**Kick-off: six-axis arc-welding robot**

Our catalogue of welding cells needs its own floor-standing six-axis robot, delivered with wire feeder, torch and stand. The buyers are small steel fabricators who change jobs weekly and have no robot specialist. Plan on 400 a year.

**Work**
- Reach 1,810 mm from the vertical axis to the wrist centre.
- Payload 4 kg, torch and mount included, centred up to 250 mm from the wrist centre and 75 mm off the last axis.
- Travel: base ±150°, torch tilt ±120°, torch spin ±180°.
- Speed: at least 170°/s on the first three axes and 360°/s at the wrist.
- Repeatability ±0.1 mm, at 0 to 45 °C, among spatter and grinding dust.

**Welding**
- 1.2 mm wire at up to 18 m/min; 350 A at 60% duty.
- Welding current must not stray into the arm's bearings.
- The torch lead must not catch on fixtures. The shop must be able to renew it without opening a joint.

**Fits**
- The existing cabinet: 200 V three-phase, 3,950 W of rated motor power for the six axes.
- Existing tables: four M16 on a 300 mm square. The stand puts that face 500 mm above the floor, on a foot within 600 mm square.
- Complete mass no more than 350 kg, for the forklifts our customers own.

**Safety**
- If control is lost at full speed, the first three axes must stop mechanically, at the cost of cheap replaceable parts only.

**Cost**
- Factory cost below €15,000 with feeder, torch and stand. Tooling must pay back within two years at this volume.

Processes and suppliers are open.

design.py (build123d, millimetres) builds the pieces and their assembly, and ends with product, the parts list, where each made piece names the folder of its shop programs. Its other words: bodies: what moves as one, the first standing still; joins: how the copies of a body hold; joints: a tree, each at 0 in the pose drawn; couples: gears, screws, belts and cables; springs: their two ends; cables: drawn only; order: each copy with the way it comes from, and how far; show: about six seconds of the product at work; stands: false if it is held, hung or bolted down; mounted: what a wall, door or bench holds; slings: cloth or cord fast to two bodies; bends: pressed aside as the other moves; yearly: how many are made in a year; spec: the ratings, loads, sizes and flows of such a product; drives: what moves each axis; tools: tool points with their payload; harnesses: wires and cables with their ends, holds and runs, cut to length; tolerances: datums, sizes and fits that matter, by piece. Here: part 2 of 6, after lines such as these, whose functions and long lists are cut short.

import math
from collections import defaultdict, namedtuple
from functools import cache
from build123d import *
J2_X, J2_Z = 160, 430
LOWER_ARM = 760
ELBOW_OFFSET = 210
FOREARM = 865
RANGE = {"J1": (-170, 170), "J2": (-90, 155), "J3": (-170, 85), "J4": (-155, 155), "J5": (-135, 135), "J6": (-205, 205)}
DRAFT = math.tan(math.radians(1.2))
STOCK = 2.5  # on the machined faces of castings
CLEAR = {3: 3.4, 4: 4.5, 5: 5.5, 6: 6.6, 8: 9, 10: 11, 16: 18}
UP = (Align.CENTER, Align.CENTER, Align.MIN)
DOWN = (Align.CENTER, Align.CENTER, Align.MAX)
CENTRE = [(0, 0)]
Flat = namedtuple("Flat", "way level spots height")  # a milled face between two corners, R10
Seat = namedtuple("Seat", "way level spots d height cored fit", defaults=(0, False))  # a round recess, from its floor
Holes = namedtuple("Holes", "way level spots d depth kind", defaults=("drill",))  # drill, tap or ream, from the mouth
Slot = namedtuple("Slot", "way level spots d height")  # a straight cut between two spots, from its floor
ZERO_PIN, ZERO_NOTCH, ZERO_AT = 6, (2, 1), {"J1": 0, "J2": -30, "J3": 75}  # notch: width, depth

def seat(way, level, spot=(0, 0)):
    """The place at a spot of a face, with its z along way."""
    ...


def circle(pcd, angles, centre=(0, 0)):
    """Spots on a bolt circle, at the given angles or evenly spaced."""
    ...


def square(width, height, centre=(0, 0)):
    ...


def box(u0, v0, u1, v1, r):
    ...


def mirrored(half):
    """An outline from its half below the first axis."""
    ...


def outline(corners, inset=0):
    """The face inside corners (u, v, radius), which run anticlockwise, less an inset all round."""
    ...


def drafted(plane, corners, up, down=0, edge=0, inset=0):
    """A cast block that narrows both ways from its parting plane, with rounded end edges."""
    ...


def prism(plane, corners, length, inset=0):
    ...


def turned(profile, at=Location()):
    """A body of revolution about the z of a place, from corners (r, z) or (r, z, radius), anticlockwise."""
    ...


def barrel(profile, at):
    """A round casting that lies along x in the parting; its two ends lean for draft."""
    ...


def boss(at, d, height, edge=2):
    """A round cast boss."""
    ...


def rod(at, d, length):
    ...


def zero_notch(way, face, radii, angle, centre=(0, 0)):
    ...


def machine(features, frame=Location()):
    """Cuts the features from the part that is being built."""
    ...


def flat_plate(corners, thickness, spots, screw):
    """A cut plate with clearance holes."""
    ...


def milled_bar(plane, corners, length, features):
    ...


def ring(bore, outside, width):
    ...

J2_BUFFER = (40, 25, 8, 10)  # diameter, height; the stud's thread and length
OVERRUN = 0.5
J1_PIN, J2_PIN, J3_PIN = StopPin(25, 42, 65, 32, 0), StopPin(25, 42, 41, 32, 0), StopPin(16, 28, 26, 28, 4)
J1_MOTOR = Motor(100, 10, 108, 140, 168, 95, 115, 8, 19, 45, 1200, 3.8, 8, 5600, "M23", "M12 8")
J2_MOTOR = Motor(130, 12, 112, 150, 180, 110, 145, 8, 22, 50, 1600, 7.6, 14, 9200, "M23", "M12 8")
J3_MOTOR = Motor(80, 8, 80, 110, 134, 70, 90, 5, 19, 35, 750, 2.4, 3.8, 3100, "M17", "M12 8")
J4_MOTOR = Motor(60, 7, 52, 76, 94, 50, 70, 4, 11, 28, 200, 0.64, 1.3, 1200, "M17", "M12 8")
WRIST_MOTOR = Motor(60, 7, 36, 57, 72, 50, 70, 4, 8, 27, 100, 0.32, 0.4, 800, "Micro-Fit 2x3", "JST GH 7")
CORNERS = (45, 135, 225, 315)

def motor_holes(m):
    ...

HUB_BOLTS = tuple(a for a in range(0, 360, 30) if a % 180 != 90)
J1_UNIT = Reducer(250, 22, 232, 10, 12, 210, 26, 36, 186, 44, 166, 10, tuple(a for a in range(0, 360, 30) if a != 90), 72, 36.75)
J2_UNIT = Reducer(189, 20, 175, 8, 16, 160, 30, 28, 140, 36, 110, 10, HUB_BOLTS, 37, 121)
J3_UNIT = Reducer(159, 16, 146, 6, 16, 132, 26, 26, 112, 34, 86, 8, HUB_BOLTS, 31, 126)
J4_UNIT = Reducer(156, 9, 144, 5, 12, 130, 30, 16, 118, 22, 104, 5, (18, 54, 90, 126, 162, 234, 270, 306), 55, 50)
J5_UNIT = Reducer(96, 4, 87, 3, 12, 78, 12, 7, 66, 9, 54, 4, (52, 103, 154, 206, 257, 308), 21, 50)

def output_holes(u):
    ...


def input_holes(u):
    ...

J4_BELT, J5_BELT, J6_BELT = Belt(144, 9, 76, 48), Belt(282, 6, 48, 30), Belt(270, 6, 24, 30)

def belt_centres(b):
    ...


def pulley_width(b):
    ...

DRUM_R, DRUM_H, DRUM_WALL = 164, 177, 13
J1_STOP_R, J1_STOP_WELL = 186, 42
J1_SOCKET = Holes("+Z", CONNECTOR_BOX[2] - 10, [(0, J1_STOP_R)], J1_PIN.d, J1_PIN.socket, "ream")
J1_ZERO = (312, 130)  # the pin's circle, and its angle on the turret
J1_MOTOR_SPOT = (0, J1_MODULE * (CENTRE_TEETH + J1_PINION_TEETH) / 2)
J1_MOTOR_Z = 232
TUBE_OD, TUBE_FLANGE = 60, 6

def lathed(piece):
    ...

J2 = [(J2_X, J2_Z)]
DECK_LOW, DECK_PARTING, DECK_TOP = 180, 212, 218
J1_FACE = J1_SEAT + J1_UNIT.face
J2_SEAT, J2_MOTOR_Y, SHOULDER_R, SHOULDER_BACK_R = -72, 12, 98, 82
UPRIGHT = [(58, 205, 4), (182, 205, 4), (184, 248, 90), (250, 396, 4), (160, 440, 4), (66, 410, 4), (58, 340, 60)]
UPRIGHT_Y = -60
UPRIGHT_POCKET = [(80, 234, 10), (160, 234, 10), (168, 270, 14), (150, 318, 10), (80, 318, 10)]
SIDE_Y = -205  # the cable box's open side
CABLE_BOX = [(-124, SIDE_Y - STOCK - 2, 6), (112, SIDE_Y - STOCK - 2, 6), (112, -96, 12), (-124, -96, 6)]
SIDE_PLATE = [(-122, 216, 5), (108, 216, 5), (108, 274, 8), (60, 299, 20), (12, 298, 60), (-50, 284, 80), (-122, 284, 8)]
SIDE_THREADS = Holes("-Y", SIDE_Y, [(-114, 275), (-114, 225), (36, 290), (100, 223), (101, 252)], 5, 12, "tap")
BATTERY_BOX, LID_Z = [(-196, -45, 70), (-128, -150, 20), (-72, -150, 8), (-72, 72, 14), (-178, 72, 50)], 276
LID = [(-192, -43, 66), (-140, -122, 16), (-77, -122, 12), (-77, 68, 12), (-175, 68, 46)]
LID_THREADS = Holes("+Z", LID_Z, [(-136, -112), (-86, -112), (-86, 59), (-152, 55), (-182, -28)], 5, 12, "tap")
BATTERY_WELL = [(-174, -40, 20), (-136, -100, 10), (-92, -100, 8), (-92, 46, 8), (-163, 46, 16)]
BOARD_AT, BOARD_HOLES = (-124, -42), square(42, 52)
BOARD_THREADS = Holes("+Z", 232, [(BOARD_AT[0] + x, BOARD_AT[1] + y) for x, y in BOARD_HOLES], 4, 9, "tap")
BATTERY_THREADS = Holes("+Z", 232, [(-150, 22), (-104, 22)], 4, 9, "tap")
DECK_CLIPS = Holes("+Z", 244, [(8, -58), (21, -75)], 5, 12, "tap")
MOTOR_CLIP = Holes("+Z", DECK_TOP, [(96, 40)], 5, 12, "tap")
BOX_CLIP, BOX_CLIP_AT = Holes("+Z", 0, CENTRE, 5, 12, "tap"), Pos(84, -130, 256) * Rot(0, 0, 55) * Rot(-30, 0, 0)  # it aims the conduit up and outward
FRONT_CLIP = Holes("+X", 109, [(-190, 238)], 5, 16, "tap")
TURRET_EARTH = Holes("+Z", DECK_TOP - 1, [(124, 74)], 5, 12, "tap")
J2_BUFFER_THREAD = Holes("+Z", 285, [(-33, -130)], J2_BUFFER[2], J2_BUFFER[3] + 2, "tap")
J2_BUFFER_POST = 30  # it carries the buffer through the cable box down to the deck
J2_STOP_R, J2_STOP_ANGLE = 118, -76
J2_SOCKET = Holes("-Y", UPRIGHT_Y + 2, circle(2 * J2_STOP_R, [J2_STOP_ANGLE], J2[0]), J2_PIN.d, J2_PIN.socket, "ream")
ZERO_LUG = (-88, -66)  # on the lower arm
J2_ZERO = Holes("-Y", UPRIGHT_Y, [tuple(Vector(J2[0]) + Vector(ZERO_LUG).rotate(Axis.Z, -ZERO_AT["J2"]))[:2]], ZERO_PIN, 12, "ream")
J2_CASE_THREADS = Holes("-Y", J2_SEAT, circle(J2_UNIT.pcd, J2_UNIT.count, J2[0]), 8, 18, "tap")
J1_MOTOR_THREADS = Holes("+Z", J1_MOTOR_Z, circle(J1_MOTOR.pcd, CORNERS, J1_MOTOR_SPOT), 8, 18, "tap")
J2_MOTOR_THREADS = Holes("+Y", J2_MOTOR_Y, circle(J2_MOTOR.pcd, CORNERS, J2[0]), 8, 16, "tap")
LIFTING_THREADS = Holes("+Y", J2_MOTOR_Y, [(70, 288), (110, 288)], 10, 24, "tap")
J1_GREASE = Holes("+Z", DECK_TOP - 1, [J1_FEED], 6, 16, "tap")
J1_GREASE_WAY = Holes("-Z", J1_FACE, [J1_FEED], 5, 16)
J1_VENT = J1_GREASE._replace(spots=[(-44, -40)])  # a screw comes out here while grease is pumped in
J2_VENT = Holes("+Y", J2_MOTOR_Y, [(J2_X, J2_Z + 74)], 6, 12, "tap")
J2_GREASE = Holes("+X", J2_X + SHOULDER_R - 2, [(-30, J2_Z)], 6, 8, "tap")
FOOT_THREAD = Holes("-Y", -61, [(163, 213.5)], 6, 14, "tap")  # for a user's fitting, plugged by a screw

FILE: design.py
TURRET_FEATURES = [
    Seat("-Z", DECK_LOW, CENTRE, 2 * DRUM_R + 12, STOCK + 1, 120),
    Seat("-Z", J1_FACE, CENTRE, J1_UNIT.output, J1_FACE - DECK_LOW, 120, True),
    Seat("-Z", 204, CENTRE, 148, 20, 50),
    Seat("-Z", DECK_TOP + 2, CENTRE, TUBE_OD, DECK_TOP + 2 - 204, 50, True),
    Flat("-Z", DECK_TOP + 2, [(-32, DRUM_R - 1), (32, DRUM_R + 22)], 42),  # where the gate was
    J1_GREASE_WAY, Holes("-Z", J1_FACE, output_holes(J1_UNIT).spots, 10, 23, "tap"), Holes("-Z", DECK_LOW, circle(J1_ZERO[0], J1_ZERO[1:]), ZERO_PIN, DECK_TOP - DECK_LOW + 1, "ream"),
    Flat("+Z", J1_MOTOR_Z, [(-57, 33), (57, 147)], STOCK + 1),
    Seat("+Z", J1_MOTOR_Z - 5, [J1_MOTOR_SPOT], J1_MOTOR.pilot, 5, 0, True),
    Seat("+Z", J1_FACE, [J1_MOTOR_SPOT], 54, J1_MOTOR_Z - 5 - J1_FACE),  # the pinion's well; its floor keeps the grease in
    Flat("+Z", LID_Z, [(-204, -126), (-64, 80)], 14),
    Seat("+Z", BOARD_THREADS.level, BOARD_THREADS.spots + BATTERY_THREADS.spots, 16, STOCK + 1),
    Seat("+Z", J1_GREASE.level, J1_GREASE.spots + J1_VENT.spots + TURRET_EARTH.spots, 16, 3),
    Seat("+Z", J2_BUFFER_THREAD.level, J2_BUFFER_THREAD.spots, J2_BUFFER[0] + 3, 10), J2_BUFFER_THREAD,
    J1_MOTOR_THREADS, LID_THREADS, BOARD_THREADS, BATTERY_THREADS, DECK_CLIPS, MOTOR_CLIP, J1_GREASE, J1_VENT, TURRET_EARTH,
    Seat("-Y", J2_SOCKET.level, J2_SOCKET.spots, J2_PIN.sleeve + 4, 3), J2_SOCKET, J2_ZERO,
    Seat("-Y", J2_SEAT, J2, 2 * SHOULDER_R + 4, STOCK + 1, J2_UNIT.spigot - 2 * STOCK),
    Seat("-Y", J2_SEAT + 32, J2, J2_UNIT.spigot, 32, 110, True),
    Flat("-Y", SIDE_Y, [(-134, 200), (122, 312)], STOCK + 3),
    J2_CASE_THREADS, SIDE_THREADS, FOOT_THREAD,
    Flat("+Y", J2_MOTOR_Y, [(48, 312), (270, 540)], STOCK + 1), Flat("+Y", J2_MOTOR_Y, [(46, 266), (134, 330)], STOCK + 1),
    Seat("+Y", J2_MOTOR_Y - 5, J2, J2_MOTOR.pilot, 5, 56, True),
    J2_MOTOR_THREADS, LIFTING_THREADS, J2_VENT, Holes("+Y", J2_MOTOR_Y, J2_VENT.spots, 5, 54),
    Flat("+X", FRONT_CLIP.level, [(-220, 222), (-156, 284)], 4), FRONT_CLIP,
    Seat("+X", J2_GREASE.level, J2_GREASE.spots, 16, 5), J2_GREASE, Holes("+X", J2_GREASE.level, J2_GREASE.spots, 5, 42),
]


@cache
def turret_deck():
    """All of the turret that leaves the sand upward."""
    parting, overhang = Plane.XY.offset(DECK_PARTING), DECK_PARTING - J1_SOCKET.level - J1_PIN.proud - 4
    face = [Vector(r, J1_PIN.sleeve / 2).rotate(Axis.Z, RANGE["J1"][1] + OVERRUN - 180) for r in (J1_STOP_R - 20, J1_STOP_R + 13)]
    lug = mirrored([(150, -34, 2), (160, -34, 2), (face[0].X, face[0].Y, 15), (face[1].X, face[1].Y, 3)])
    over_box = [(130, 262, 0), (130, 320, 0), (-140, 320, 0), (-140, 285, 0), *((x, z + 1, r) for x, z, r in SIDE_PLATE[5:2:-1])]
    with BuildPart() as deck:
        add(drafted(parting, CABLE_BOX, 95, overhang, edge=5))
        add(prism(Plane.XZ, over_box, 230), mode=Mode.SUBTRACT)
        add(drafted(parting, BATTERY_BOX, LID_Z + STOCK - DECK_PARTING, overhang - 0.5, edge=2))
        add(turned([(0, DECK_LOW - STOCK), (DRUM_R - 1, DECK_LOW - STOCK), (DRUM_R + 1, DECK_PARTING), (DRUM_R, DECK_TOP, 3), (0, DECK_TOP)]))
        add(drafted(parting, box(120, FOOT_THREAD.level, 178, 52, 8), 10, overhang, edge=3))  # foot of the upright
        add(drafted(parting, lug, 4, DECK_PARTING - DECK_LOW - 1, edge=1))  # J1 stop lug
        add(drafted(parting, mirrored([(140, -54, 4), (face[1].X + 2, -24, 8)]), 13, overhang - 0.5, edge=3))  # its brace passes over the pin
        add(drafted(parting, box(-203, -66, -160, -10, 4), 5, overhang - 1, edge=1))  # ear
        add(drafted(parting, box(-53, 37, 53, 143, 8), J1_MOTOR_Z + STOCK - DECK_PARTING))
        add(drafted(parting, box(-1, -85, 30, -48, 6), DECK_CLIPS.level - DECK_PARTING))
    return deck.part


@cache
def turret_upright():
    middle = Plane.XZ.offset(24)
    near, far = -J2_SEAT + STOCK, -J2_MOTOR_Y - STOCK
    with BuildPart() as upright:
        add(drafted(middle, UPRIGHT, -UPRIGHT_Y - 24, 24 - far - 0.5, edge=3))
        add(prism(Plane.XZ.offset(12), UPRIGHT_POCKET, 60), mode=Mode.SUBTRACT)
        add(turned([(0, far), (SHOULDER_BACK_R, far, 3), (SHOULDER_R, 24), (SHOULDER_R - 1, near), (0, near)], seat("-Y", 0, J2[0])))
        add(drafted(middle, box(J2_X - 30, J2_Z + 70, J2_X + 30, J2_Z + SHOULDER_R + 2, 3), 40, 16, edge=2))  # it rests here for its first cut
        add(drafted(middle, box(J2_X + 70, J2_Z - 29, J2_X + SHOULDER_R + 1, J2_Z + 14, 3), 38, 26, edge=2))  # pad round the nipple
        add(prism(Plane.YZ.offset(154), [(5, 214, 0), (50, 214, 0), (46, 240, 30), (5, 310, 0)], 20))  # gusset
    return upright.part


@cache
def turret_cores():
    with BuildPart() as cables:
        add(prism(Plane.XZ.offset(108), [(-104, 228, 8), (30, 228, 8), (30, 282, 8), (-50, 274, 60), (-104, 268, 8)], 125))
        add(prism(Plane.XZ.offset(94), box(-48, 232, 6, 274, 12), 30))  # from the J1 tube
        add(prism(Plane.XZ.offset(156), [(10, 229, 0), (93, 229, 6), (93, 260, 4), (128, 268, 0), (128, 318, 0), (56, 318, 0), (46, 281, 4), (10, 279, 0)], 76))
        add(prism(Plane.XZ.offset(108), [(10, 229, 0), (93, 229, 6), (93, 260, 4), (128, 268, 0), (128, 318, 0), (28, 318, 0), (28, 279, 0), (10, 279, 0)], 77))
        add(boss(BOX_CLIP_AT * Pos(0, 0, -40), 20, 40, 1), mode=Mode.SUBTRACT)
        add(boss(seat("+Z", DECK_TOP, J2_BUFFER_THREAD.spots[0]), J2_BUFFER_POST, J2_BUFFER_THREAD.level - DECK_TOP), mode=Mode.SUBTRACT)
    with BuildPart() as well:
        add(prism(Plane.XY.offset(224), BATTERY_WELL, 80))
        add(prism(Plane.YZ.offset(-100), box(-66, 244, -40, 266, 10), 34))  # battery leads
        add([boss(seat("+Z", 220, s), 11, BOARD_THREADS.level + STOCK - 220, 1) for s in BOARD_THREADS.spots + BATTERY_THREADS.spots], mode=Mode.SUBTRACT)
    bore = J2_UNIT.spigot / 2 - STOCK
    shoulder = turned([(0, -40), (28, -40), (28, 14), (56, 14, 6), (56, 43), (bore, 43), (bore, 90), (0, 90)], seat("-Y", 0, J2[0]))
    gears = turned([(0, 150), (68, 150), (71, 201, 4), (26, 201), (26, DECK_PARTING), (25, 240), (0, 240)])
    return cables.part, well.part, shoulder, gears


@cache
def turret_casting():
    with BuildPart() as casting:
        add([turret_deck(), turret_upright()])
        add(turret_cores(), mode=Mode.SUBTRACT)
    return casting.part


def make_turret():
    with BuildPart() as turret:
        add(turret_casting())
        machine(TURRET_FEATURES)
        machine([BOX_CLIP], BOX_CLIP_AT)
    return turret.part


SHEET_T, LID_T = 2, 6


def make_side_plate():
    return flat_plate(SIDE_PLATE, SHEET_T, SIDE_THREADS.spots, 5)


def make_battery_lid():
    return flat_plate(LID, LID_T, LID_THREADS.spots, 5)


# The eye stands off the upright's far side on a tongue, and carries a block for a user's hose.
EYE_Y, EYE_BACK, EYE_TOP, EYE_GRIP = (0, 32), -66, 362, 18
EYE = [(EYE_BACK - 2, 274, 5), (124, 274, 8), (124, 302, 8), (18, 302, 8), (-12, 336, 4), (3, EYE_TOP + STOCK + 0.5, 2), (-24, EYE_TOP + STOCK + 0.5, 2), (-24, 348, 3),
       (-50, 348, 3), (-50, EYE_TOP + STOCK + 0.5, 2), (-70, EYE_TOP + STOCK + 0.5, 2), (-70, 349, 2), (-89, 349, 3), (-89, 339, 3), (EYE_BACK - 2, 339, 3)]
EYE_WINDOW = [(-56, 285, 5), (6, 285, 5), (-20, 323, 10), (-56, 323, 5)]
BLOCK_THREADS = Holes("+Z", EYE_TOP, [(-12, 9), (-12, 23)], 6, 12, "tap")
BRACE_THREAD = Holes("-X", EYE_BACK, [(sum(EYE_Y) / 2, 311)], 10, 10, "tap")  # for the transport brace, capped in service
EYE_FEATURES = [Flat("-Y", J2_MOTOR_Y, [(52, 260), (138, 316)], J2_MOTOR_Y - EYE_Y[0]), Holes("-Y", J2_MOTOR_Y, LIFTING_THREADS.spots, CLEAR[10], EYE_Y[1] - J2_MOTOR_Y),
                Seat("+Y", J2_MOTOR_Y + EYE_GRIP, LIFTING_THREADS.spots, 20, 3),
                Flat("+Z", EYE_TOP, [(-82, -12), (16, 44)], STOCK + 4), BLOCK_THREADS,
                Seat("-X", EYE_BACK, BRACE_THREAD.spots, 44, 3), BRACE_THREAD]
HOSE_BLOCK, HOSE_BLOCK_Y = [(-71, EYE_TOP, 2), (1, EYE_TOP, 2), (8, 375, 4), (8, 417, 3), (-71, 417, 3)], (1.5, 30.5)
HOSE_SPOT, HOSE_BORE, BLOCK_GRIP = (-46, 381), 25, 50
HOSE_BLOCK_FEATURES = [Holes("-Y", HOSE_BLOCK_Y[0], [HOSE_SPOT], HOSE_BORE, 29), Seat("+Z", EYE_TOP + BLOCK_GRIP, BLOCK_THREADS.spots, 11, 5),
                       Holes("+Z", EYE_TOP + BLOCK_GRIP, BLOCK_THREADS.spots, CLEAR[6], BLOCK_GRIP)]


@cache
def eye_body():
    half = (EYE_Y[1] - EYE_Y[0]) / 2
    return drafted(Plane.XZ.offset(-sum(EYE_Y) / 2), EYE, half, half, edge=1.5)


def eye_core():
    return prism(Plane.XZ.offset(-EYE_Y[1] - 12), EYE_WINDOW, EYE_Y[1] - EYE_Y[0] + 24)


def make_lifting_eye():
    """For one leg of the sling; the other takes the eye in the elbow's lug, above the centre of gravity, with J2 at -20 and J3 at 70."""
    with BuildPart() as eye:
        add(eye_body())
        add(eye_core(), mode=Mode.SUBTRACT)
        machine(EYE_FEATURES)
    return eye.part


def make_hose_block():
    return milled_bar(Plane.XZ.offset(-HOSE_BLOCK_Y[1]), HOSE_BLOCK, HOSE_BLOCK_Y[1] - HOSE_BLOCK_Y[0], HOSE_BLOCK_FEATURES)


def make_hose_plug():
    r = HOSE_BORE / 2
    with BuildPart() as plug:
        add(turned([(0, -10), (r - 1, -10), (r + 0.04, -8), (r + 0.04, 0), (15, 0), (15, 4, 1), (12, 4), (11, 2.5), (0, 2.5)]))
    return plug.part


def make_brace_cap():
    with BuildPart() as cap:
        add(turned([(0, -8), (BRACE_THREAD.d / 2, -8), (BRACE_THREAD.d / 2, 0), (20, 0), (20, 20, 16), (0, 20)]))
    return cap.part


BOARD_SIZE, BOARD_T = (52, 62), 1.6


def make_battery_board():
    w, h = BOARD_SIZE
    with BuildPart() as board:
        Box(w, h, BOARD_T, align=UP)
        with Locations(BOARD_HOLES):
            Hole(4.3 / 2)
    return board.part


def make_battery():
    with BuildPart() as pack:
        Box(56, 14, 2, align=UP)
        extrude(outline(box(-16, -20, 16, 20, 4)), 30)
        with Locations((-23, 0), (23, 0)):
            Hole(CLEAR[4] / 2)
    return pack.part


# ---------------------------------------------------------------- Lower arm
J3 = [(0, LOWER_ARM)]
ARM_INNER, ARM_PARTING, ARM_OUTER, HUB_FACE = -102, -140, -205, -156
ARM_WALL = 9
ARM_ROWS = [(10, -90, 84), (85, -108, 55), (165, -116, 35), (250, -120, 20), (340, -121, 12), (430, -119, 12), (520, -114, 19),
            (600, -106, 31), (675, -97, 47), (750, -72, 66)]  # along the arm, back, front
ARM_RAMPS = [(-10, -146), (70, -150), (176, ARM_OUTER - STOCK - 1), (668, ARM_OUTER - STOCK - 1), (722, -150), (770, -146)]
ARM_WINDOWS = [[(-98, 120, 4), (-20, 120, 4), (-22, 300, 16), (-78, 300, 16), (-76, 161, 6), (-98, 161, 4)], [(-8, 108, 6), (22, 104, 6), (14, 161, 10), (-8, 161, 10)],
               box(-78, 350, -26, 490, 16), [(-70, 540, 16), (-15, 540, 16), (-4, 700, 4), (-61, 700, 4)]]
ARM_RIB = box(-18, 70, -10, 200, 3)  # between the conduit's window and the one beside it; it ties the outer wall to the hub
ARM_ROOM = [(-86, 96, 25), (30, 96, 16), (46, 200, 0), (80, 684, 0), (-30, 684, 40), (-150, 712, 0), (-126, 200, 0)]  # rounded where the walls join the hub
ARM_COVER = [(-90, 184, 12), (-2, 180, 16), (-3, 260, 200), (-10, 400, 400), (-2, 525, 400), (8, 620, 60), (4, 664, 14), (-78, 666, 12),
             (-87, 540, 400), (-96, 400, 400), (-96, 230, 100)]
ARM_COVER_THREADS = Holes("-Y", ARM_OUTER, [(-84, 204), (-86, 262), (-87, 400), (-78, 548), (-74, 628), (-72, 654),
                                            (-10, 210), (-11, 264), (-18, 400), (-8, 538), (-1, 648)], 5, 12, "tap")
ARM_CLIPS = Holes("-Y", -166, [(-34, 278), (-36, 470)], 5, 10, "tap")
ARM_EARTH = ARM_CLIPS._replace(spots=[(-34, 372)])
# Each conduit bows outward, and one of its ends lies along the joint's axis, so that it takes the turn as twist and a wide bend
ARM_PORT, FITTING_PITCH = (-56, 150), 54
ARM_PORT_THREADS = Holes("-Y", -158, circle(FITTING_PITCH, 2, ARM_PORT), 4, 9, "tap")
ELBOW_CLIP = Holes("-Y", -186, [(-26, 666)], 5, 10, "tap")
ARM_POSTS = [ARM_CLIPS, ARM_EARTH, ARM_PORT_THREADS, ELBOW_CLIP]
ARM_LUGS = [(-106, 134), (30, 162), (-108, 580), (18, 556)]  # bosses for a user's fittings
# Two threads in the hub's ear take a user's cam for a limit switch, and are plugged by screws.
EAR_R, EAR_ANGLE, EAR_PITCH = 116, -25, 24
EAR_THREADS = Holes("-Y", -142, [tuple(Vector(EAR_R, side * EAR_PITCH / 2).rotate(Axis.Z, EAR_ANGLE))[:2] for side in (-1, 1)], 8, 18, "tap")
# Three dogs on the inner face meet the stop pins
J3_STOP_R, J3_SOCKET_Y, J3_STOP_ANGLES = 141, -58, (42, 12)  # on the elbow: thrown back, folded
Dog = namedtuple("Dog", "axis angle radii face back top")  # the pin's angle when they meet; the dog's two sides, from the pin's middle
J2_PIN_FREE, J3_PIN_FREE = 26, 14  # between socket and dog: the lever on which the pin bends
DOGS = [Dog((0, 0), J2_STOP_ANGLE + RANGE["J2"][1] + OVERRUN, (102, 134), J2_PIN.sleeve / 2, 66, J2_SOCKET.level - J2_PIN_FREE),
        *(Dog(J3[0], angle - limit + side * OVERRUN, (120, 147), side * J3_PIN.sleeve / 2, side * 56, J3_SOCKET_Y - J3_PIN_FREE)
          for angle, limit, side in zip(J3_STOP_ANGLES, RANGE["J3"], (1, -1)))]


def dog_spot(dog, radial, across):
    return tuple(Vector(dog.axis) + Vector(radial, across).rotate(Axis.Z, dog.angle))[:2]


DOG_FACES = [Slot("+Y", ARM_INNER + 1, [dog_spot(d, r, d.face - math.copysign(10, d.face)) for r in (d.radii[1] + 12, d.radii[0] - 2)], 20, d.top - ARM_INNER) for d in DOGS]
J3_ZERO = (182, -97)  # the pin's circle, and its angle on the arm; it goes in through the upper window
J2_FACE, J3_SEAT = J2_SEAT - J2_UNIT.face, -74
J3_FACE = J3_SEAT - J3_UNIT.face
J2_HUB_HOLES = Holes("-Y", J2_FACE - 20, circle(J2_UNIT.out_pcd, HUB_BOLTS), CLEAR[10], 20)
J3_HUB_HOLES = Holes("-Y", J3_FACE - 20, circle(J3_UNIT.out_pcd, HUB_BOLTS, J3[0]), CLEAR[8], 20)
# New grease goes in on the motor's side, and drives the old through the reducer to an outlet screw under each hub's cap
HUB_OUTLETS = Holes("-Y", J2_HUB_HOLES.level, CENTRE + J3, 6, 12, "tap")
J2_CAP_D, J3_CAP_D, J2_CAP_SCREWS, J3_CAP_SCREWS = 148, 122, [(0, -50), (0, 50)], [(0, -39), (0, 39)]
J2_CAP_THREADS = Holes("-Y", HUB_FACE, J2_CAP_SCREWS, 5, 12, "tap")
J3_CAP_THREADS = Holes("-Y", HUB_FACE, [(x, LOWER_ARM + z) for x, z in J3_CAP_SCREWS], 5, 12, "tap")
ARM_FEATURES = [
    Seat("+Y", ARM_INNER, CENTRE, 2 * SHOULDER_R + 2, STOCK + 1), *DOG_FACES,
    Seat("+Y", ARM_INNER, J3, 166, STOCK + 1),
    Flat("+Y", ARM_PARTING - 2, [(-30, -116), (30, -93)], 42),  # where the gate was
    Seat("+Y", J2_FACE, CENTRE, J2_UNIT.output, ARM_INNER - J2_FACE, 0, True),
    Seat("+Y", J3_FACE, J3, J3_UNIT.output, ARM_INNER - J3_FACE, 0, True),
    Flat("-Y", ARM_OUTER, [(-125, 150), (45, 690)], STOCK + 1),
    Seat("-Y", HUB_FACE, CENTRE, J2_CAP_D + 8, STOCK + 2, 60), Seat("-Y", HUB_FACE, J3, J3_CAP_D + 8, 26, 40),
    Seat("-Y", J2_HUB_HOLES.level, J2_HUB_HOLES.spots, 21, 28), Seat("-Y", J3_HUB_HOLES.level, J3_HUB_HOLES.spots, 17, 28),
    Seat("-Y", EAR_THREADS.level, EAR_THREADS.spots, 16, 8), *(Seat("-Y", posts.level, posts.spots, 16, STOCK + 1) for posts in ARM_POSTS),
    J2_HUB_HOLES, J3_HUB_HOLES, J2_CAP_THREADS, J3_CAP_THREADS, ARM_COVER_THREADS, *ARM_POSTS, EAR_THREADS,
    Seat(*HUB_OUTLETS[:3], 17, STOCK + 1), HUB_OUTLETS, Holes(*HUB_OUTLETS[:3], 5, J2_HUB_HOLES.depth + 1),
    Holes("-Y", -148, [ZERO_LUG], ZERO_PIN, 26, "ream"), Holes("+Y", ARM_INNER, circle(J3_ZERO[0], J3_ZERO[1:], J3[0]), ZERO_PIN, ARM_WALL + 3, "ream"),
]


def arm_section(z, back, front, wall):
    """A box whose outer corners are cut off; it is widest on the parting."""
    inner, outer = ARM_INNER - 1, ARM_OUTER - STOCK + (4 if wall else 0)
    corners = [(back + 16, outer, 10), (front - 16, outer, 10), (front, ARM_PARTING, 0), (front - 1.5, inner, 14),
               (back + 1.5, inner, 14), (back, ARM_PARTING, 0), (back + 1.5, -182, 24)]
    return Pos(0, 0, z) * outline(corners, wall)


@cache
def arm_body():
    parting, inner, face = Plane.XZ.offset(-ARM_PARTING), -ARM_INNER - STOCK, -HUB_FACE + STOCK
    mid, ear = -ARM_PARTING, Plane(parting.location * Rot(0, 0, EAR_ANGLE))
    with BuildPart() as body:
        loft([arm_section(*row, 0) for row in ARM_ROWS])
        ramps = [(y, z, 30 if 0 < k < 5 and y > ARM_OUTER else 0) for k, (z, y) in enumerate(ARM_RAMPS)]
        add(prism(Plane.YZ.offset(-150), [*ramps, (-230, 770, 0), (-230, -10, 0)], 300), mode=Mode.SUBTRACT)
        add(turned([(0, inner), (93, inner), (95, mid), (94, mid + 9, 6), (78, mid + 11, 3), (76, face), (0, face)], seat("-Y", 0)))
        add(turned([(0, inner), (76, inner), (77, mid), (76, mid + 8, 5), (65, mid + 11, 3), (63, face), (0, face)], seat("-Y", 0, J3[0])))
        add(drafted(ear, [(80, -42, 4), (128, -24, 12), (128, 24, 12), (80, 42, 4)], 7, 26, edge=2))
        for dog in DOGS:
            low, high = sorted((dog.face - math.copysign(STOCK + 1, dog.face), dog.back))
            add(drafted(parting, [(*dog_spot(dog, u, v), r) for u, v, r in box(dog.radii[0], low, dog.radii[1], high, 5)], 0, dog.top + mid, edge=2))
        add(drafted(parting, [(-108, -76, 12), (-50, -70, 4), (-84, -26, 4)], 8, 16, edge=2))
        add([drafted(parting, box(x - 13, z - 13, x + 13, z + 13, 12), 46, 10, edge=4) for x, z in ARM_LUGS])
    return body.part


def hub_well(z, r, screws):
    """The room of a hub's bolt heads, with two ribs for the cap's screws."""
    floor, face = STOCK - J2_HUB_HOLES.level, STOCK - HUB_FACE
    well = turned([(0, floor), (r - 1, floor, 4), (r, face), (r - 1, face + 30), (0, face + 30)], seat("-Y", 0, (0, z)))
    ribs = [box(-8, z + min(v * 0.8, v * 1.6), 8, z + max(v * 0.8, v * 1.6), 7) for _, v in screws]
    return well.cut(*(drafted(Plane.XZ.offset(floor - 1), rib, face - floor + 1) for rib in ribs))


@cache
def arm_cores():
    with BuildPart() as core:
        loft([arm_section(*row, ARM_WALL) for row in ARM_ROWS])
        add(prism(Plane.XZ, ARM_ROOM, 250), mode=Mode.INTERSECT)
        add([prism(Plane.XZ.offset(185), window, 45) for window in ARM_WINDOWS])
        add(prism(Plane.XZ, ARM_RIB, 240), mode=Mode.SUBTRACT)
        add([boss(seat("-Y", ARM_INNER, s), 14, ARM_INNER - posts.level + STOCK, 1) for posts in ARM_POSTS for s in posts.spots], mode=Mode.SUBTRACT)
    return core.part, hub_well(0, 67, J2_CAP_SCREWS), hub_well(LOWER_ARM, 54, J3_CAP_SCREWS)


def make_lower_arm():
    with BuildPart() as arm:
        add(arm_body())
        add(arm_cores(), mode=Mode.SUBTRACT)
        machine(ARM_FEATURES)
    return arm.part


ARM_COVER_T, ARM_COVER_EDGE = 3, 0.8
COVER_CLIPS = Holes("+Z", ARM_COVER_T, [(-50, 196), (-48, 652)], 5, ARM_COVER_T)
COVER_NUT_HOLE, COVER_NUT_H = 7, 3


def make_arm_cover():
    with BuildPart() as cover:
        add(flat_plate(ARM_COVER, ARM_COVER_T, ARM_COVER_THREADS.spots, 5))
        machine([COVER_CLIPS._replace(d=COVER_NUT_HOLE)])
        chamfer(cover.faces().sort_by(Axis.Z)[-1].outer_wire().edges(), ARM_COVER_EDGE)
    return cover.part


def make_cover_nut():
    with BuildPart() as nut:
        Cylinder(4.75, COVER_NUT_H, align=DOWN)
        Cylinder(COVER_NUT_HOLE / 2 + 0.04, ARM_COVER_T - 0.2, align=UP)
        Hole(COVER_CLIPS.d / 2)
    return nut.part


def hub_cap(d, screws):
    with BuildPart() as cap:
        Cylinder(d / 2, SHEET_T, align=UP)
        with Locations(screws):
            Hole(CLEAR[5] / 2)
    return cap.part


def make_shoulder_cap():
    return hub_cap(J2_CAP_D, J2_CAP_SCREWS)


def make_elbow_cap():
    return hub_cap(J3_CAP_D, J3_CAP_SCREWS)


# ---------------------------------------------------------------- Elbow housing
J4 = [(0, ELBOW_OFFSET)]
ELBOW_R, NECK_HALF, J3_MOTOR_Y = 81, 55, 20
NECK = [(-20, 70, 10), (20, -76, 10), (78, -66, 60), (170, 32, 60), (186, 190, 10), (92, 190, 10)]
NECK_ROOM = [(46, 100, 16), (98, -16, 16), (158, 44, 30), (168, 128, 12), (118, 132, 10), (118, 186, 4), (96, 176, 10)]
FEEDER_LUG = [(-148, -90, 6), (-118, -104, 6), (-30, -60, 6), (-30, 78.5, 4), (-156, 78.5, 4), (-160, 16, 80)]
CONDUIT_HOOD = [(164, 68, 6), (206, 76, 10), (196, 152, 10), (160, 152, 6), (170, 122, 24)]
J4_REAR, J4_SEAT, J4_FRONT = 64, 190, 204

BUSH_SEAT = Seat("-X", J4_REAR + 10, J4, 49, 10, 44, True)
BUSH_THREADS = Holes("-X", J4_REAR, circle(62, (90, 210, 330), J4[0]), 4, 9, "tap")
J4_BARREL = [(0, J4_REAR - STOCK - 1), (48, J4_REAR - STOCK - 1), (53, 96, 6), (68, 106, 10), (72, 126, 3), (78, 128, 3), (82, 176, 3), (87, 178, 3),
             (87, J4_FRONT + STOCK + 2), (0, J4_FRONT + STOCK + 2)]
J4_MOTOR_ANGLE, J4_PAD_X, J4_BELT_X, J4_LID_X = -10, 157, 141, 122
J4_PLATE_T, J4_PLATE_SLOTS = 6, [(-20, -36.5), (22, -36.5), (0, 52)]
J4_MOTOR_SPOT = circle(2 * belt_centres(J4_BELT), [J4_MOTOR_ANGLE], J4[0])[0]
J3_CASE_THREADS = Holes("-Y", J3_SEAT, circle(J3_UNIT.pcd, J3_UNIT.count), 6, 16, "tap")
J3_MOTOR_THREADS = Holes("+Y", J3_MOTOR_Y, circle(J3_MOTOR.pcd, CORNERS), 5, 14, "tap")
J3_SOCKETS = Holes("-Y", J3_SOCKET_Y, circle(2 * J3_STOP_R, J3_STOP_ANGLES), J3_PIN.d, J3_PIN.socket, "ream")
J3_COLLAR, J3_POST_BACKING = 34, (44, 24)  # inside the neck: diameter, height
ELBOW_EARTH = Holes("+Y", NECK_HALF - 2, [(90, 30)], 5, 10, "tap")
BARREL_THREADS = Holes("+Z", 302, [(146, -10), (180, -10)], 6, 12, "tap")  # for a user's fittings, plugged by screws
PORT, PORT_ANGLE = (158, 95), 138  # where the conduit enters, and the line of its fitting's screws
PORT_THREADS = Holes("-Y", -NECK_HALF + 2, circle(FITTING_PITCH, (PORT_ANGLE - 180, PORT_ANGLE), PORT), 4, 10, "tap")
HATCH, HATCH_OPENING = [(86, 66, 8), (118, 6, 8), (166, 50, 8), (170, 122, 8), (86, 122, 8)], 14
HATCH_THREADS = Holes("+Y", NECK_HALF - 2, [(93, 69), (119, 18), (159, 54), (162, 115), (93, 115)], 4, 10, "tap")
GROMMET, GROMMET_HOLE, GROMMET_BORE = (128, 82), 26, 11
TIE_X = 106  # a bridge in the neck, for the wrist's wires
TIE_BRIDGE = [(32, 112, 4), (46, 112, 0), (46, 119, 0), (37, 119, 1), (37, 133, 1), (46, 133, 0), (46, 140, 0), (32, 140, 4)]
J4_CASE_THREADS = Holes("+X", J4_SEAT, circle(J4_UNIT.pcd, J4_UNIT.count, J4[0]), 5, 13, "tap")
J4_MOTOR_THREADS = Holes("+Z", J4_PLATE_T, circle(J4_MOTOR.pcd, CORNERS), 4, J4_PLATE_T, "tap")
J4_PLATE_THREADS = Holes("+X", J4_PAD_X, [(J4_MOTOR_SPOT[0] + y, J4_MOTOR_SPOT[1] + z) for y, z in J4_PLATE_SLOTS], 4, 11, "tap")
J4_LID_THREADS = Holes("-X", J4_LID_X, square(54, 54, J4_MOTOR_SPOT), 4, 9, "tap")
FEEDER_THREADS = Holes("+Z", 76, [(-140, 0), (-85, 0)], 10, 20, "tap")
J3_GREASE = Holes("+Y", J3_MOTOR_Y, [(0, -50)], 6, 24, "tap")
J3_VENT = J3_GREASE._replace(spots=[(0, 50)])
ELBOW_FEATURES = [
    Seat("-Y", J3_SEAT, CENTRE, 2 * ELBOW_R + 8, STOCK + 1, J3_UNIT.spigot - 2 * STOCK),
    Seat("-Y", J3_SEAT + 28, CENTRE, J3_UNIT.spigot, 28, 110, True),
    Seat("-Y", J3_SOCKETS.level, J3_SOCKETS.spots, J3_COLLAR + 2, STOCK + 1), Holes("-Y", -NECK_HALF, circle(J3_ZERO[0], [J3_ZERO[1] + ZERO_AT["J3"]]), ZERO_PIN, 12, "ream"),
    Seat("-Y", PORT_THREADS.level, [PORT], 68, 35), Seat("-Y", -40, [PORT], 40, 13),
    J3_CASE_THREADS, J3_SOCKETS, PORT_THREADS, Holes("-Y", -18, [(-130, 28)], 22, 36),  # the sling's eye
    Seat("+Y", J3_MOTOR_Y, CENTRE, 116, STOCK + 1, 44), Seat("+Y", J3_MOTOR_Y - 5, CENTRE, J3_MOTOR.pilot, 5, 44, True),
    Flat("+Y", HATCH_THREADS.level, [(80, -8), (180, 126)], 3),
    J3_MOTOR_THREADS, HATCH_THREADS, J3_GREASE, J3_VENT, ELBOW_EARTH,
    Seat("+X", J4_FRONT, J4, 182, STOCK + 3, 120), Seat("+X", J4_SEAT, J4, J4_UNIT.flange + 3, J4_FRONT - J4_SEAT, 120),
    Seat("+X", J4_SEAT - 32, J4, J4_UNIT.spigot, 32, 110, True),
    Flat("+X", J4_PAD_X, [(J4_MOTOR_SPOT[0] - 32, 130), (168, 272)], STOCK + 3),
    Seat("+X", J4_PAD_X - 7, [J4_MOTOR_SPOT], 56, 7),
    J4_CASE_THREADS, J4_PLATE_THREADS, zero_notch("+X", J4_FRONT, (89, 78), 90, J4[0]),
    Seat("-X", J4_REAR, J4, 108, STOCK + 2, 40), BUSH_SEAT, BUSH_THREADS,
    Flat("-X", J4_LID_X, [(J4_MOTOR_SPOT[0] - 37, 130), (168, 240)], STOCK + 3), Seat("-X", J4_LID_X + 12, [J4_MOTOR_SPOT], 58, 12), J4_LID_THREADS,
    Flat("+Z", FEEDER_THREADS.level, [(-170, -28), (-29, 28)], STOCK + 1), FEEDER_THREADS, BARREL_THREADS,
]


@cache
def elbow_body():
    near, far = -J3_SEAT + STOCK, J3_MOTOR_Y + STOCK
    with BuildPart() as body:
        add(drafted(Plane.XZ, NECK, NECK_HALF, NECK_HALF, edge=7))
        add(turned([(0, -NECK_HALF - 2), (ELBOW_R - 1, -NECK_HALF - 2, 6), (ELBOW_R + 1, 0), (ELBOW_R - 1, near), (0, near)], seat("-Y", 0)))
        add(drafted(Plane.XZ, FEEDER_LUG, 18, 18, edge=3))
        add(barrel(J4_BARREL, seat("+X", 0, J4[0])))
        add(drafted(Plane.XZ, CONDUIT_HOOD, 78, 40, edge=4))
        add(drafted(Plane.XZ, box(J4_LID_X - STOCK - 3, 141, J4_PAD_X + STOCK + 3, 260, 8), 0, 157, edge=3))  # belt case
        add(drafted(Plane.XZ, box(134, 270, 192, BARREL_THREADS.level, 5), 22, 22, edge=3))
        add(drafted(Plane.XZ, box(66, 240, 90, 272, 6), 12, 12, edge=3))
        add([drafted(Plane.XZ, pad, height, edge=2) for pad, height in ((box(76, 226, 98, 244, 4), 52), (box(172, 228, 199, 256, 4), 87))])  # pads on the barrel
        add([boss(seat("-Y", 0, spot), J3_COLLAR, STOCK - J3_SOCKETS.level) for spot in J3_SOCKETS.spots])
        add([boss(seat("-Y", 0, spot), d, h) for spot, d, h in ((PORT, 66, NECK_HALF + 1), ((96, 160), 26, 62), ((168, 200), 22, 88))])
        add([turned([(0, -12), (5, -12), (6, 1), (0, 1)], seat("-Y", y, spot)) for y, spot in ((-62, (96, 160)), (-88, (168, 200)))], mode=Mode.SUBTRACT)
        add(turned([(0, far), (62, far, 3), (64, NECK_HALF + 5), (0, NECK_HALF + 5)], seat("+Y", 0)), mode=Mode.SUBTRACT)  # motor well
    return body.part


@cache
def elbow_cores():
    j3, j4 = J3_UNIT.spigot / 2 - STOCK, J4_UNIT.spigot / 2 - STOCK
    with BuildPart() as neck:
        add(drafted(Plane.XZ, NECK_ROOM, NECK_HALF - 11, NECK_HALF - 11, edge=2))
        add(turned([(0, 35), (22, 35), (22, 73), (42, 73, 4), (45, 104, 6), (60, 116, 8), (60, 161), (j4, 161), (j4, 235), (0, 235)], seat("+X", 0, J4[0]) * Rot(0, 0, 90)))
        add(prism(Plane.YZ.offset(131), [(20, 168, 4), (150, 157, 26), (150, 224, 26), (20, 254, 4)], 22))
        add(prism(Plane.XZ.offset(-30), HATCH, -50, HATCH_OPENING))
        add(prism(Plane.YZ.offset(TIE_X - 4), TIE_BRIDGE, 8), mode=Mode.SUBTRACT)
        add([boss(seat("+Y", 10 - NECK_HALF, spot), *J3_POST_BACKING, 6) for spot in J3_SOCKETS.spots], mode=Mode.SUBTRACT)
    return neck.part, turned([(0, -45), (22, -45), (22, 0), (58, 0, 4), (58, 49), (j3, 49), (j3, 100), (0, 100)], seat("-Y", 0))


def make_elbow_housing():
    with BuildPart() as elbow:
        add(elbow_body())
        add(elbow_cores(), mode=Mode.SUBTRACT)
        machine(ELBOW_FEATURES)
    return elbow.part


def hatch_half(side):
    """The hatch parts across its slit grommet, so that it closes round the finished leads"""
    with BuildPart() as hatch:
        add(flat_plate(HATCH, SHEET_T, HATCH_THREADS.spots, 4))
        with Locations(GROMMET):
            Hole(GROMMET_HOLE / 2)
        split(bisect_by=Plane((*GROMMET, 0), z_dir=(0, side, 0)).offset(0.15))
    return hatch.part


def make_elbow_hatch():
    return hatch_half(1)


def make_lower_hatch():
    return hatch_half(-1)


def make_grommet(hole, bore, wall):
    r, inner = hole / 2, bore / 2
    with BuildPart() as grommet:
        add(turned([(inner, -2, 1), (r + 3, -2, 1), (r + 3, 0), (r, 0), (r, wall), (r + 3, wall), (r + 3, wall + 2, 1), (inner, wall + 2, 1)]))
    return grommet.part


def make_j4_motor_plate():
    """Its slots let the belt be tensioned"""
    with BuildPart() as plate:
        with BuildSketch():
            add(outline(box(-30, -45, 33, 61, 5)))
            Circle(J4_MOTOR.pilot / 2 + 0.15, mode=Mode.SUBTRACT)
            with Locations(J4_PLATE_SLOTS):
                SlotCenterToCenter(4, CLEAR[4], mode=Mode.SUBTRACT)
        extrude(amount=J4_PLATE_T)
        machine([J4_MOTOR_THREADS])
    return plate.part


def make_j4_belt_lid():
    return flat_plate(box(-33, -33, 33, 33, 6), SHEET_T, square(54, 54), 4)


CONDUIT_D, FITTING_L, FITTING_T = 34, 20, 4


@cache
def make_conduit_fitting():
    with BuildPart() as fitting:
        with BuildSketch():
            SlotCenterToCenter(FITTING_PITCH, 14)
        extrude(amount=FITTING_T)
        Cylinder(CONDUIT_D / 2 + 2.5, FITTING_L, align=UP)
        Hole(CONDUIT_D / 2)
        with Locations(circle(FITTING_PITCH, 2)):
            Hole(CLEAR[4] / 2)
    return fitting.part


SLEEVE_X = J4_SEAT + J4_UNIT.face  # its flange lies in the J4 output
GUIDE_SLEEVE = [(26.5, -82), (26.5, -3), (33.9, -3), (33.9, 0)], [(25.8, -82), (25, -79), (25, -3), (27.5, 0)]
# The torch cable runs through J4 in a tube of its own, and the wrist's wires lie in the ring between that tube and the guide sleeve.
# The tube floats between a bush in the elbow and the liner of the forearm's collar; the bush has room for the cable's boot to be drawn
TORCH_TUBE, TORCH_TUBE_X, TUBE_FLOAT = (26, 28), (81, 441), 0.6  # bore, outside; from, to; its play at each end
TUBE_SEAT_R, BUSH_FLANGE = TORCH_TUBE[1] / 2 + 0.2, 4
BUSH_STEP = TORCH_TUBE_X[0] - TUBE_FLOAT - J4_REAR
TUBE_BUSH = ([(36, -BUSH_FLANGE), (36, 0), (24.45, 0), (24.45, 9), (18, 16), (18, 28), (16.5, 30)],
             [(19, -BUSH_FLANGE), (17.5, 0), (15, 2), (15, 13), (12.9, 15), (12.9, BUSH_STEP), (TUBE_SEAT_R, BUSH_STEP), (TUBE_SEAT_R, 29), (15, 30)])
BUSH_HOLES = Holes("-Z", -BUSH_FLANGE, [(y, z - ELBOW_OFFSET) for y, z in BUSH_THREADS.spots], CLEAR[4], BUSH_FLANGE)


def make_tube_bush():
    with BuildPart() as bush:
        add(lathed(TUBE_BUSH))
        machine([BUSH_HOLES])
    return bush.part


def make_torch_tube():
    return ring(*TORCH_TUBE, TORCH_TUBE_X[1] - TORCH_TUBE_X[0])


def make_guide_sleeve():
    with BuildPart() as sleeve:
        add(lathed(GUIDE_SLEEVE))
    return sleeve.part


# ---------------------------------------------------------------- Forearm tube
TUBE_R, TUBE_WALL, CUP_R, CUP_FRONT, TUBE_END = 44, 7, 81, 268, 410
TUBE_WEB = SLEEVE_X + 10
DUCT_ROWS = [(216, 54, -69), (404, 50, -63)]  # along the tube, half width, underside
BEAM_BOLTS = circle(118, (36, 72, 108, 144)), circle(140, (265, 275))  # through the collar, and inside the beam
BEAM_DOWELS = [(-70, 8), (70, 8)]
TUBE_HOLES = Holes("-X", SLEEVE_X, circle(J4_UNIT.out_pcd, J4_UNIT.out_angles), CLEAR[5], 10 + STOCK)
TUBE_THREADS = Holes("+X", TUBE_END, BEAM_BOLTS[0] + BEAM_BOLTS[1], 6, 16, "tap")
CUP_THREAD, CUP_TURN = Holes("+Z", CUP_R + 2, [(212, 0)], 6, 12, "tap"), Rot(60, 0, 0)  # the screw that the J4 angle is read by
TUBE_FEATURES = [
    Seat("-X", SLEEVE_X - 5, CENTRE, 2 * CUP_R + 8, STOCK + 3, 50), Seat("-X", SLEEVE_X, CENTRE, J4_UNIT.output, 5, 50, True), TUBE_HOLES,
    Seat("+X", TUBE_END, CENTRE, 2 * CUP_R + 10, STOCK + 3, 60),
    Seat("+X", TUBE_WEB, TUBE_HOLES.spots, 14, TUBE_END - TUBE_WEB),  # the driver's way to the J4 screws
    TUBE_THREADS, Holes("+X", TUBE_END, BEAM_DOWELS, 5.98, 15, "ream"), zero_notch("-X", SLEEVE_X - 5, (CUP_R + 4, CUP_R - 6), 0),
]


def duct_section(x, half, low, wall):
    return Plane.YZ.offset(x) * outline([(-half, low + 2, 18), (0, low, 0), (half, low + 2, 18), (half, -20, 9), (30, 4, 0), (-30, 4, 0), (-half, -20, 9)], wall)


@cache
def tube_shank():
    with BuildPart() as shank:
        loft([duct_section(*row, 0) for row in DUCT_ROWS])
        add(rod(seat("+X", 214) * Rot(0, 0, -90), 2 * TUBE_R, 192))
    return shank.part


@cache
def tube_body():
    rear, front = SLEEVE_X - 7 - STOCK, TUBE_END + STOCK + 2
    with BuildPart() as body:
        add(barrel([(0, rear), (CUP_R + 2, rear), (CUP_R + 2, 219, 1), (CUP_R, 221), (CUP_R, CUP_FRONT + 2, 5), (0, CUP_FRONT + 2)], seat("+X", 0)))
        add(barrel([(0, 395), (CUP_R + 1, 395, 5), (CUP_R + 1, front), (0, front)], seat("+X", 0)))
        add(tube_shank())
    return body.part


@cache
def tube_cores():
    floor = TUBE_WEB + STOCK
    with BuildPart() as inside:
        loft([duct_section(x, *row[1:], TUBE_WALL) for x, row in zip((floor, TUBE_END + 30), DUCT_ROWS)])
        add(turned([(0, 175), (29, 175), (29, floor, 5), (TUBE_R - TUBE_WALL, floor), (TUBE_R - TUBE_WALL, TUBE_END + 30), (0, TUBE_END + 30)], seat("+X", 0) * Rot(0, 0, -90)))
    with BuildPart() as cup:
        add(turned([(0, floor), (CUP_R - 8, floor, 4), (CUP_R - 7, CUP_FRONT + 20), (0, CUP_FRONT + 20)], seat("+X", 0) * Rot(0, 0, -90)))
        split(bisect_by=Plane.XY.offset(-8))
        add(tube_shank(), mode=Mode.SUBTRACT)
    return inside.part, cup.part


def make_forearm_tube():
    with BuildPart() as tube:
        add(tube_body())
        add(tube_cores(), mode=Mode.SUBTRACT)
        machine(TUBE_FEATURES)
        machine([CUP_THREAD], CUP_TURN)
    return tube.part


# ---------------------------------------------------------------- Forearm beam
J5 = [(FOREARM, 0)]
BEAM_RIM, BEAM_TOP, BEAM_WALL, J5_SEAT = -78, -33, 6, -54
MOTOR_DECK = {-1: -63, 1: -74}  # by side: under the J5 and the J6 motor
BEAM_PLAN = mirrored([(TUBE_END - STOCK - 2, -76, 3), (428, -102, 12), (572, -102, 120), (780, -56, 200), (FOREARM + 55, -55, 54)])
MOTOR_Y, MOTOR_BOX_H = {-1: -61.5, 1: 53.5}, 82
MOTOR_BOX = [(TUBE_END - STOCK - 1, 21, 9), (555, 21, 9), (555, 101.5, 12), (429, 101.5, 12), (TUBE_END - STOCK - 1, 76, 9)]
# The J6 motor stands lower and further in, under a hipped roof behind the spatter shield
J6_BOX, J6_EAVES, J6_ROOF_FALL = [(TUBE_END - STOCK - 1, 15, 9), (549, 15, 9), (549, 101.5, 12), *MOTOR_BOX[3:]], (522, 100, -14), (0.35, 0.75)
MOTOR_ROOMS = {-1: box(426, -94.5, 545, -28.5, 5), 1: [(426, 29, 5), (460, 29, 3), (464, 22, 3), (542, 22, 5), (542, 94.5, 5), (426, 94.5, 5)]}
MOTOR_X = {side: FOREARM - math.sqrt(belt_centres(b) ** 2 - MOTOR_Y[side] ** 2) for side, b in ((-1, J5_BELT), (1, J6_BELT))}
J5_BELT_Z = J5_SEAT + input_holes(J5_UNIT).level - pulley_width(J5_BELT) / 2
J6_BELT_Z = J5_BELT_Z - pulley_width(J5_BELT) - 1.5
MOTOR_PLATE_T = 4
MOTOR_PLATE = [(-35, -45, 5), (55, -45, 5), (55, 31, 8), (-35, 31, 5)]
BELT_SLACK, BELT_TAKE_UP = 6, 2  # how far a wrist motor slides in to take its belt, and out
MOTOR_PLATE_SLOTS = [(-22, -37), (42, -37), (46, 16)]
MOTOR_PLATE_THREADS = {side: Holes("-Z", MOTOR_DECK[side], [(round(MOTOR_X[side]) + x, MOTOR_Y[side] + side * y) for x, y in MOTOR_PLATE_SLOTS], 4, 10, "tap") for side in (-1, 1)}
BELT_COVER_THREADS = Holes("-Z", BEAM_RIM, [*mirrored([(419, -52), (590, -89), (700, -65.5), (805, -48)]), (FOREARM + 47.5, 0)][:-1] + circle(95, (-45, 45), J5[0]), 4, 10, "tap")
J5_CASE_THREADS = Holes("+Z", J5_SEAT, circle(J5_UNIT.pcd, J5_UNIT.count, J5[0]), 3, 8, "tap")
GUIDE_X = 694
GUIDE_THREADS = Holes("+Z", BEAM_TOP - 1, [(GUIDE_X - 22, -24), (GUIDE_X - 22, 24)], 5, 11, "tap")
SHIELD_THREADS = Holes("+Z", GUIDE_THREADS.level, [(580, 48), (630, 48)], 5, 11, "tap")
BEAM_CLIP = Holes("-Z", -42, [(440, 14)], 5, 10, "tap")
BEAM_EARTH = BEAM_CLIP._replace(spots=[(440, -23)])
COLLAR_BORE = Seat("-X", TUBE_END + 48, CENTRE, 49, 48, 44, True)
COLLAR_SEAT, COLLAR_FRONT = TUBE_END + 13, TUBE_END + 42
BEAM_FEATURES = [
    Flat("-Z", BEAM_RIM, [(395, -110), (FOREARM + 66, 110)], STOCK + 1),
    *(Flat("-Z", deck, [(464, side * 95), (570, -2)], STOCK + 1) for side, deck in MOTOR_DECK.items()),
    Flat("-Z", -62, [(COLLAR_SEAT, -32), (COLLAR_SEAT + 24, 32)], 16),
    Flat("-Z", -60, [(452, -11), (580, 11)], 17),  # the driver's way to the two lower screws
    Seat("-Z", BEAM_CLIP.level, BEAM_CLIP.spots + BEAM_EARTH.spots, 22, STOCK + 1),
    *MOTOR_PLATE_THREADS.values(), BELT_COVER_THREADS, BEAM_CLIP, BEAM_EARTH,
    Seat("+Z", J5_SEAT, J5, 116, STOCK + 4, 70), Seat("+Z", J5_SEAT - 14, J5, J5_UNIT.spigot, 14, 70, True),
    Flat("+Z", GUIDE_THREADS.level, [(GUIDE_X - 38, -46), (GUIDE_X + 10, 46)], 3), Flat("+Z", GUIDE_THREADS.level, [(553, 14), (650, 66)], 3),
    Flat("+Z", 27, [(COLLAR_FRONT, -76), (COLLAR_FRONT + 22, 76)], 44),
    J5_CASE_THREADS, GUIDE_THREADS, SHIELD_THREADS, zero_notch("+Z", J5_SEAT, (55, 49), 180, J5[0]),
    Flat("-X", TUBE_END, [(-96, -90), (96, 90)], STOCK + 4),
    Seat("-X", 428, [(0, -49)], 18, 18), COLLAR_BORE,
    Holes("-X", TUBE_END, BEAM_BOLTS[0], CLEAR[6], COLLAR_FRONT - TUBE_END + 1), Holes("-X", TUBE_END, BEAM_BOLTS[1], CLEAR[6], 15),
    Holes("-X", TUBE_END, BEAM_DOWELS, 6.03, 8, "ream"),
]


def under_roof(block, wall=0):
    """What lies under the roof of the J6 motor's box."""
    for along in (0, J6_ROOF_FALL[0]):
        block = block.split(Plane(J6_EAVES, z_dir=(-along, -J6_ROOF_FALL[1], -1)).offset(wall))
    return block


@cache
def beam_body():
    rim, rear = BEAM_RIM - STOCK, TUBE_END - STOCK - 3
    parting = Plane.XY.offset(rim)
    near, far = (drafted(parting, plan, deck + MOTOR_BOX_H - rim, edge=6) for plan, deck in zip((MOTOR_BOX, J6_BOX), MOTOR_DECK.values()))
    with BuildPart() as body:
        add(drafted(parting, BEAM_PLAN, BEAM_TOP - 14 - rim))
        loft([Pos(0, 0, z) * outline(BEAM_PLAN, inset) for z, inset in ((BEAM_TOP - 14, (BEAM_TOP - 14 - rim) * DRAFT), (BEAM_TOP, 12))], ruled=True)
        add(prism(Plane.XZ.offset(-110), [(716, BEAM_TOP + 2, 0), (756, J5_SEAT + 5, 30), (940, J5_SEAT + 5, 0), (940, BEAM_TOP + 2, 0)], 220), mode=Mode.SUBTRACT)
        add([near.mirror(Plane.XZ), under_roof(far)])
        add(drafted(parting, box(436, -104, 496, -92, 3), 57, edge=1))  # the step on the J5 motor's box
        collar = turned([(0, rear), (79, rear), (78, 426, 3), (73, 429, 2), (70, 453.5, 7), (0, 455.5)], seat("+X", 0) * Rot(0, 0, -90))
        add(collar.split(Plane.XY))
        add([drafted(parting, box(rear - 2, -half, front, half, 3), 0.5 - rim) for half, front in ((40, 457.3), (81, 425))])
        add(drafted(Plane.XY.offset(70), box(rear, -12, 425, 12, 2), 10))
        add(drafted(parting, box(rear, -120, 950, 120, 0), 170), mode=Mode.INTERSECT)
    return body.part


@cache
def beam_cores():
    below = Plane.XY.offset(BEAM_RIM - 25)
    with BuildPart() as belts:
        add(prism(below, BEAM_PLAN, 25 + 23, BEAM_WALL + 1))
        add(prism(below, mirrored([(574, -80, 10), (712, -51, 10)]), 25 + 36))
        add(prism(below, box(420, -40, 464, 40, 4), 25 + 38))
        for deck, edge in zip(MOTOR_DECK.values(), (-110, 4)):
            add(prism(Plane.XY.offset(deck - STOCK), box(470, edge, 562, 110, 0), 40), mode=Mode.SUBTRACT)
        for side, deck in MOTOR_DECK.items():
            room = prism(below, MOTOR_ROOMS[side], 25 + deck + MOTOR_BOX_H - BEAM_WALL - BEAM_RIM)
            add(under_roof(room, BEAM_WALL - 1) if side > 0 else room)
        add(prism(below, box(400, -110, COLLAR_SEAT + 2, 110, 0), 130), mode=Mode.SUBTRACT)  # rear wall
        add(turned([(0, -12), (62, -12), (76, 0), (0, 0)], seat("+Z", J5_SEAT, J5[0])), mode=Mode.SUBTRACT)  # the J5 boss reaches well past its spot face
        add([rod(seat("+Z", BEAM_RIM - STOCK - 1, s), 13, 50) for s in BELT_COVER_THREADS.spots], mode=Mode.SUBTRACT)
        add([rod(seat("+Z", BEAM_CLIP.level - STOCK, s), 14, 10) for s in BEAM_CLIP.spots + BEAM_EARTH.spots], mode=Mode.SUBTRACT)
        add(rod(seat("+Z", BEAM_RIM, J5[0]), J5_UNIT.spigot - 2 * STOCK, 45))
    return belts.part, rod(seat("+X", 385, COLLAR_BORE.spots[0]), COLLAR_BORE.cored, 73.5)


def make_forearm_beam():
    with BuildPart() as beam:
        add(beam_body())
        add(beam_cores(), mode=Mode.SUBTRACT)
        machine(BEAM_FEATURES)
    return beam.part


# It carries the torch tube's front end, and keeps the cable off the casting
LINER_STEP = TORCH_TUBE_X[1] + TUBE_FLOAT - TUBE_END
COLLAR_LINER = ([(24.54, 0), (24.54, 46), (24, 47)],
                [(21, 0), (TUBE_SEAT_R, 14), (TUBE_SEAT_R, LINER_STEP), (12.9, LINER_STEP), (12.9, 35), (14.5, 42), (19, 47)])


def make_collar_liner():
    with BuildPart() as liner:
        add(lathed(COLLAR_LINER))
    return liner.part


COVER_DEPTH, COVER_WALL, COVER_GRIP = (32, 18), 4.5, 4  # depth at the rear and at the wrist
COVER_PLAN = mirrored([(TUBE_END + 1, -80, 12), *BEAM_PLAN[1:5]])
COVER_FLANKS, COVER_FLANK_ANGLE = mirrored([(TUBE_END - 80, -180, 0), (FOREARM + 55, -44, 54)]), 36  # toward the wrist its sides lean in from just under the rim
BELT_COVER_FEATURES = [
    Flat("+Z", BEAM_RIM, [(400, -110), (FOREARM + 66, 110)], STOCK + 1),
    Flat("+Z", BEAM_RIM - 7, [(466, 101.6), (534, 124)], 10),  # where the gate was
    Holes("+Z", BEAM_RIM, BELT_COVER_THREADS.spots, CLEAR[4], COVER_GRIP + 2),
    Seat("-Z", BEAM_RIM - COVER_GRIP, BELT_COVER_THREADS.spots, 9, COVER_DEPTH[0] - COVER_GRIP + 1),
]


def cover_shell(wall, edge):
    """The belt cover's outside, or with a wall the room in it; its floor rises toward the wrist."""
    slope, lean = (COVER_DEPTH[0] - COVER_DEPTH[1]) / (FOREARM + 55 - TUBE_END), math.radians(COVER_FLANK_ANGLE)
    floor = Plane((TUBE_END, 0, BEAM_RIM - COVER_DEPTH[0] + wall), z_dir=(-slope, 0, 1))
    with BuildPart() as shell:
        add(drafted(Plane.XY.offset(BEAM_RIM + STOCK), COVER_PLAN, 0, 45, inset=1.3 * wall))
        split(bisect_by=floor)
        split(bisect_by=Plane((TUBE_END, 0, BEAM_RIM - 8), z_dir=(3, 0, 2)).offset(wall))
        fillet(shell.faces().sort_by(Axis.Z).filter_by(floor)[0].edges(), edge)
        loft([Pos(0, 0, BEAM_RIM - 2.5 - drop) * outline(COVER_FLANKS, drop / math.tan(lean) + wall / math.sin(lean)) for drop in (-8, 32)], ruled=True, mode=Mode.INTERSECT)
    return shell.part


@cache
def belt_cover_body():
    posts = [turned([(0, 0), (6.5, 0), (8.5, 40), (0, 40)], seat("-Z", BEAM_RIM + STOCK + 1, s)) for s in BELT_COVER_THREADS.spots]
    with BuildPart() as body:
        add(cover_shell(0, 9))
        add(cover_shell(COVER_WALL, 4).cut(*posts), mode=Mode.SUBTRACT)
    return body.part


def make_belt_cover():
    with BuildPart() as cover:
        add(belt_cover_body())
        machine(BELT_COVER_FEATURES)
    return cover.part


def make_motor_plate():
    """Its slots let the belt be tensioned"""
    with BuildPart() as plate:
        add(flat_plate(MOTOR_PLATE, MOTOR_PLATE_T, motor_holes(WRIST_MOTOR).spots, 4))
        with BuildSketch():
            Circle(WRIST_MOTOR.pilot / 2 + 0.15)
            with Locations([(x + (BELT_TAKE_UP - BELT_SLACK) / 2, y) for x, y in MOTOR_PLATE_SLOTS]):
                SlotCenterToCenter(BELT_SLACK + BELT_TAKE_UP, CLEAR[4])
        extrude(amount=MOTOR_PLATE_T, mode=Mode.SUBTRACT)
    return plate.part


GUIDE_T, GUIDE_BEND, GUIDE_FOOT, GUIDE_HALF, GUIDE_SHANK, GUIDE_EYE, GUIDE_EYE_Z = 4, 6, 32, 40, 48, 50, 39
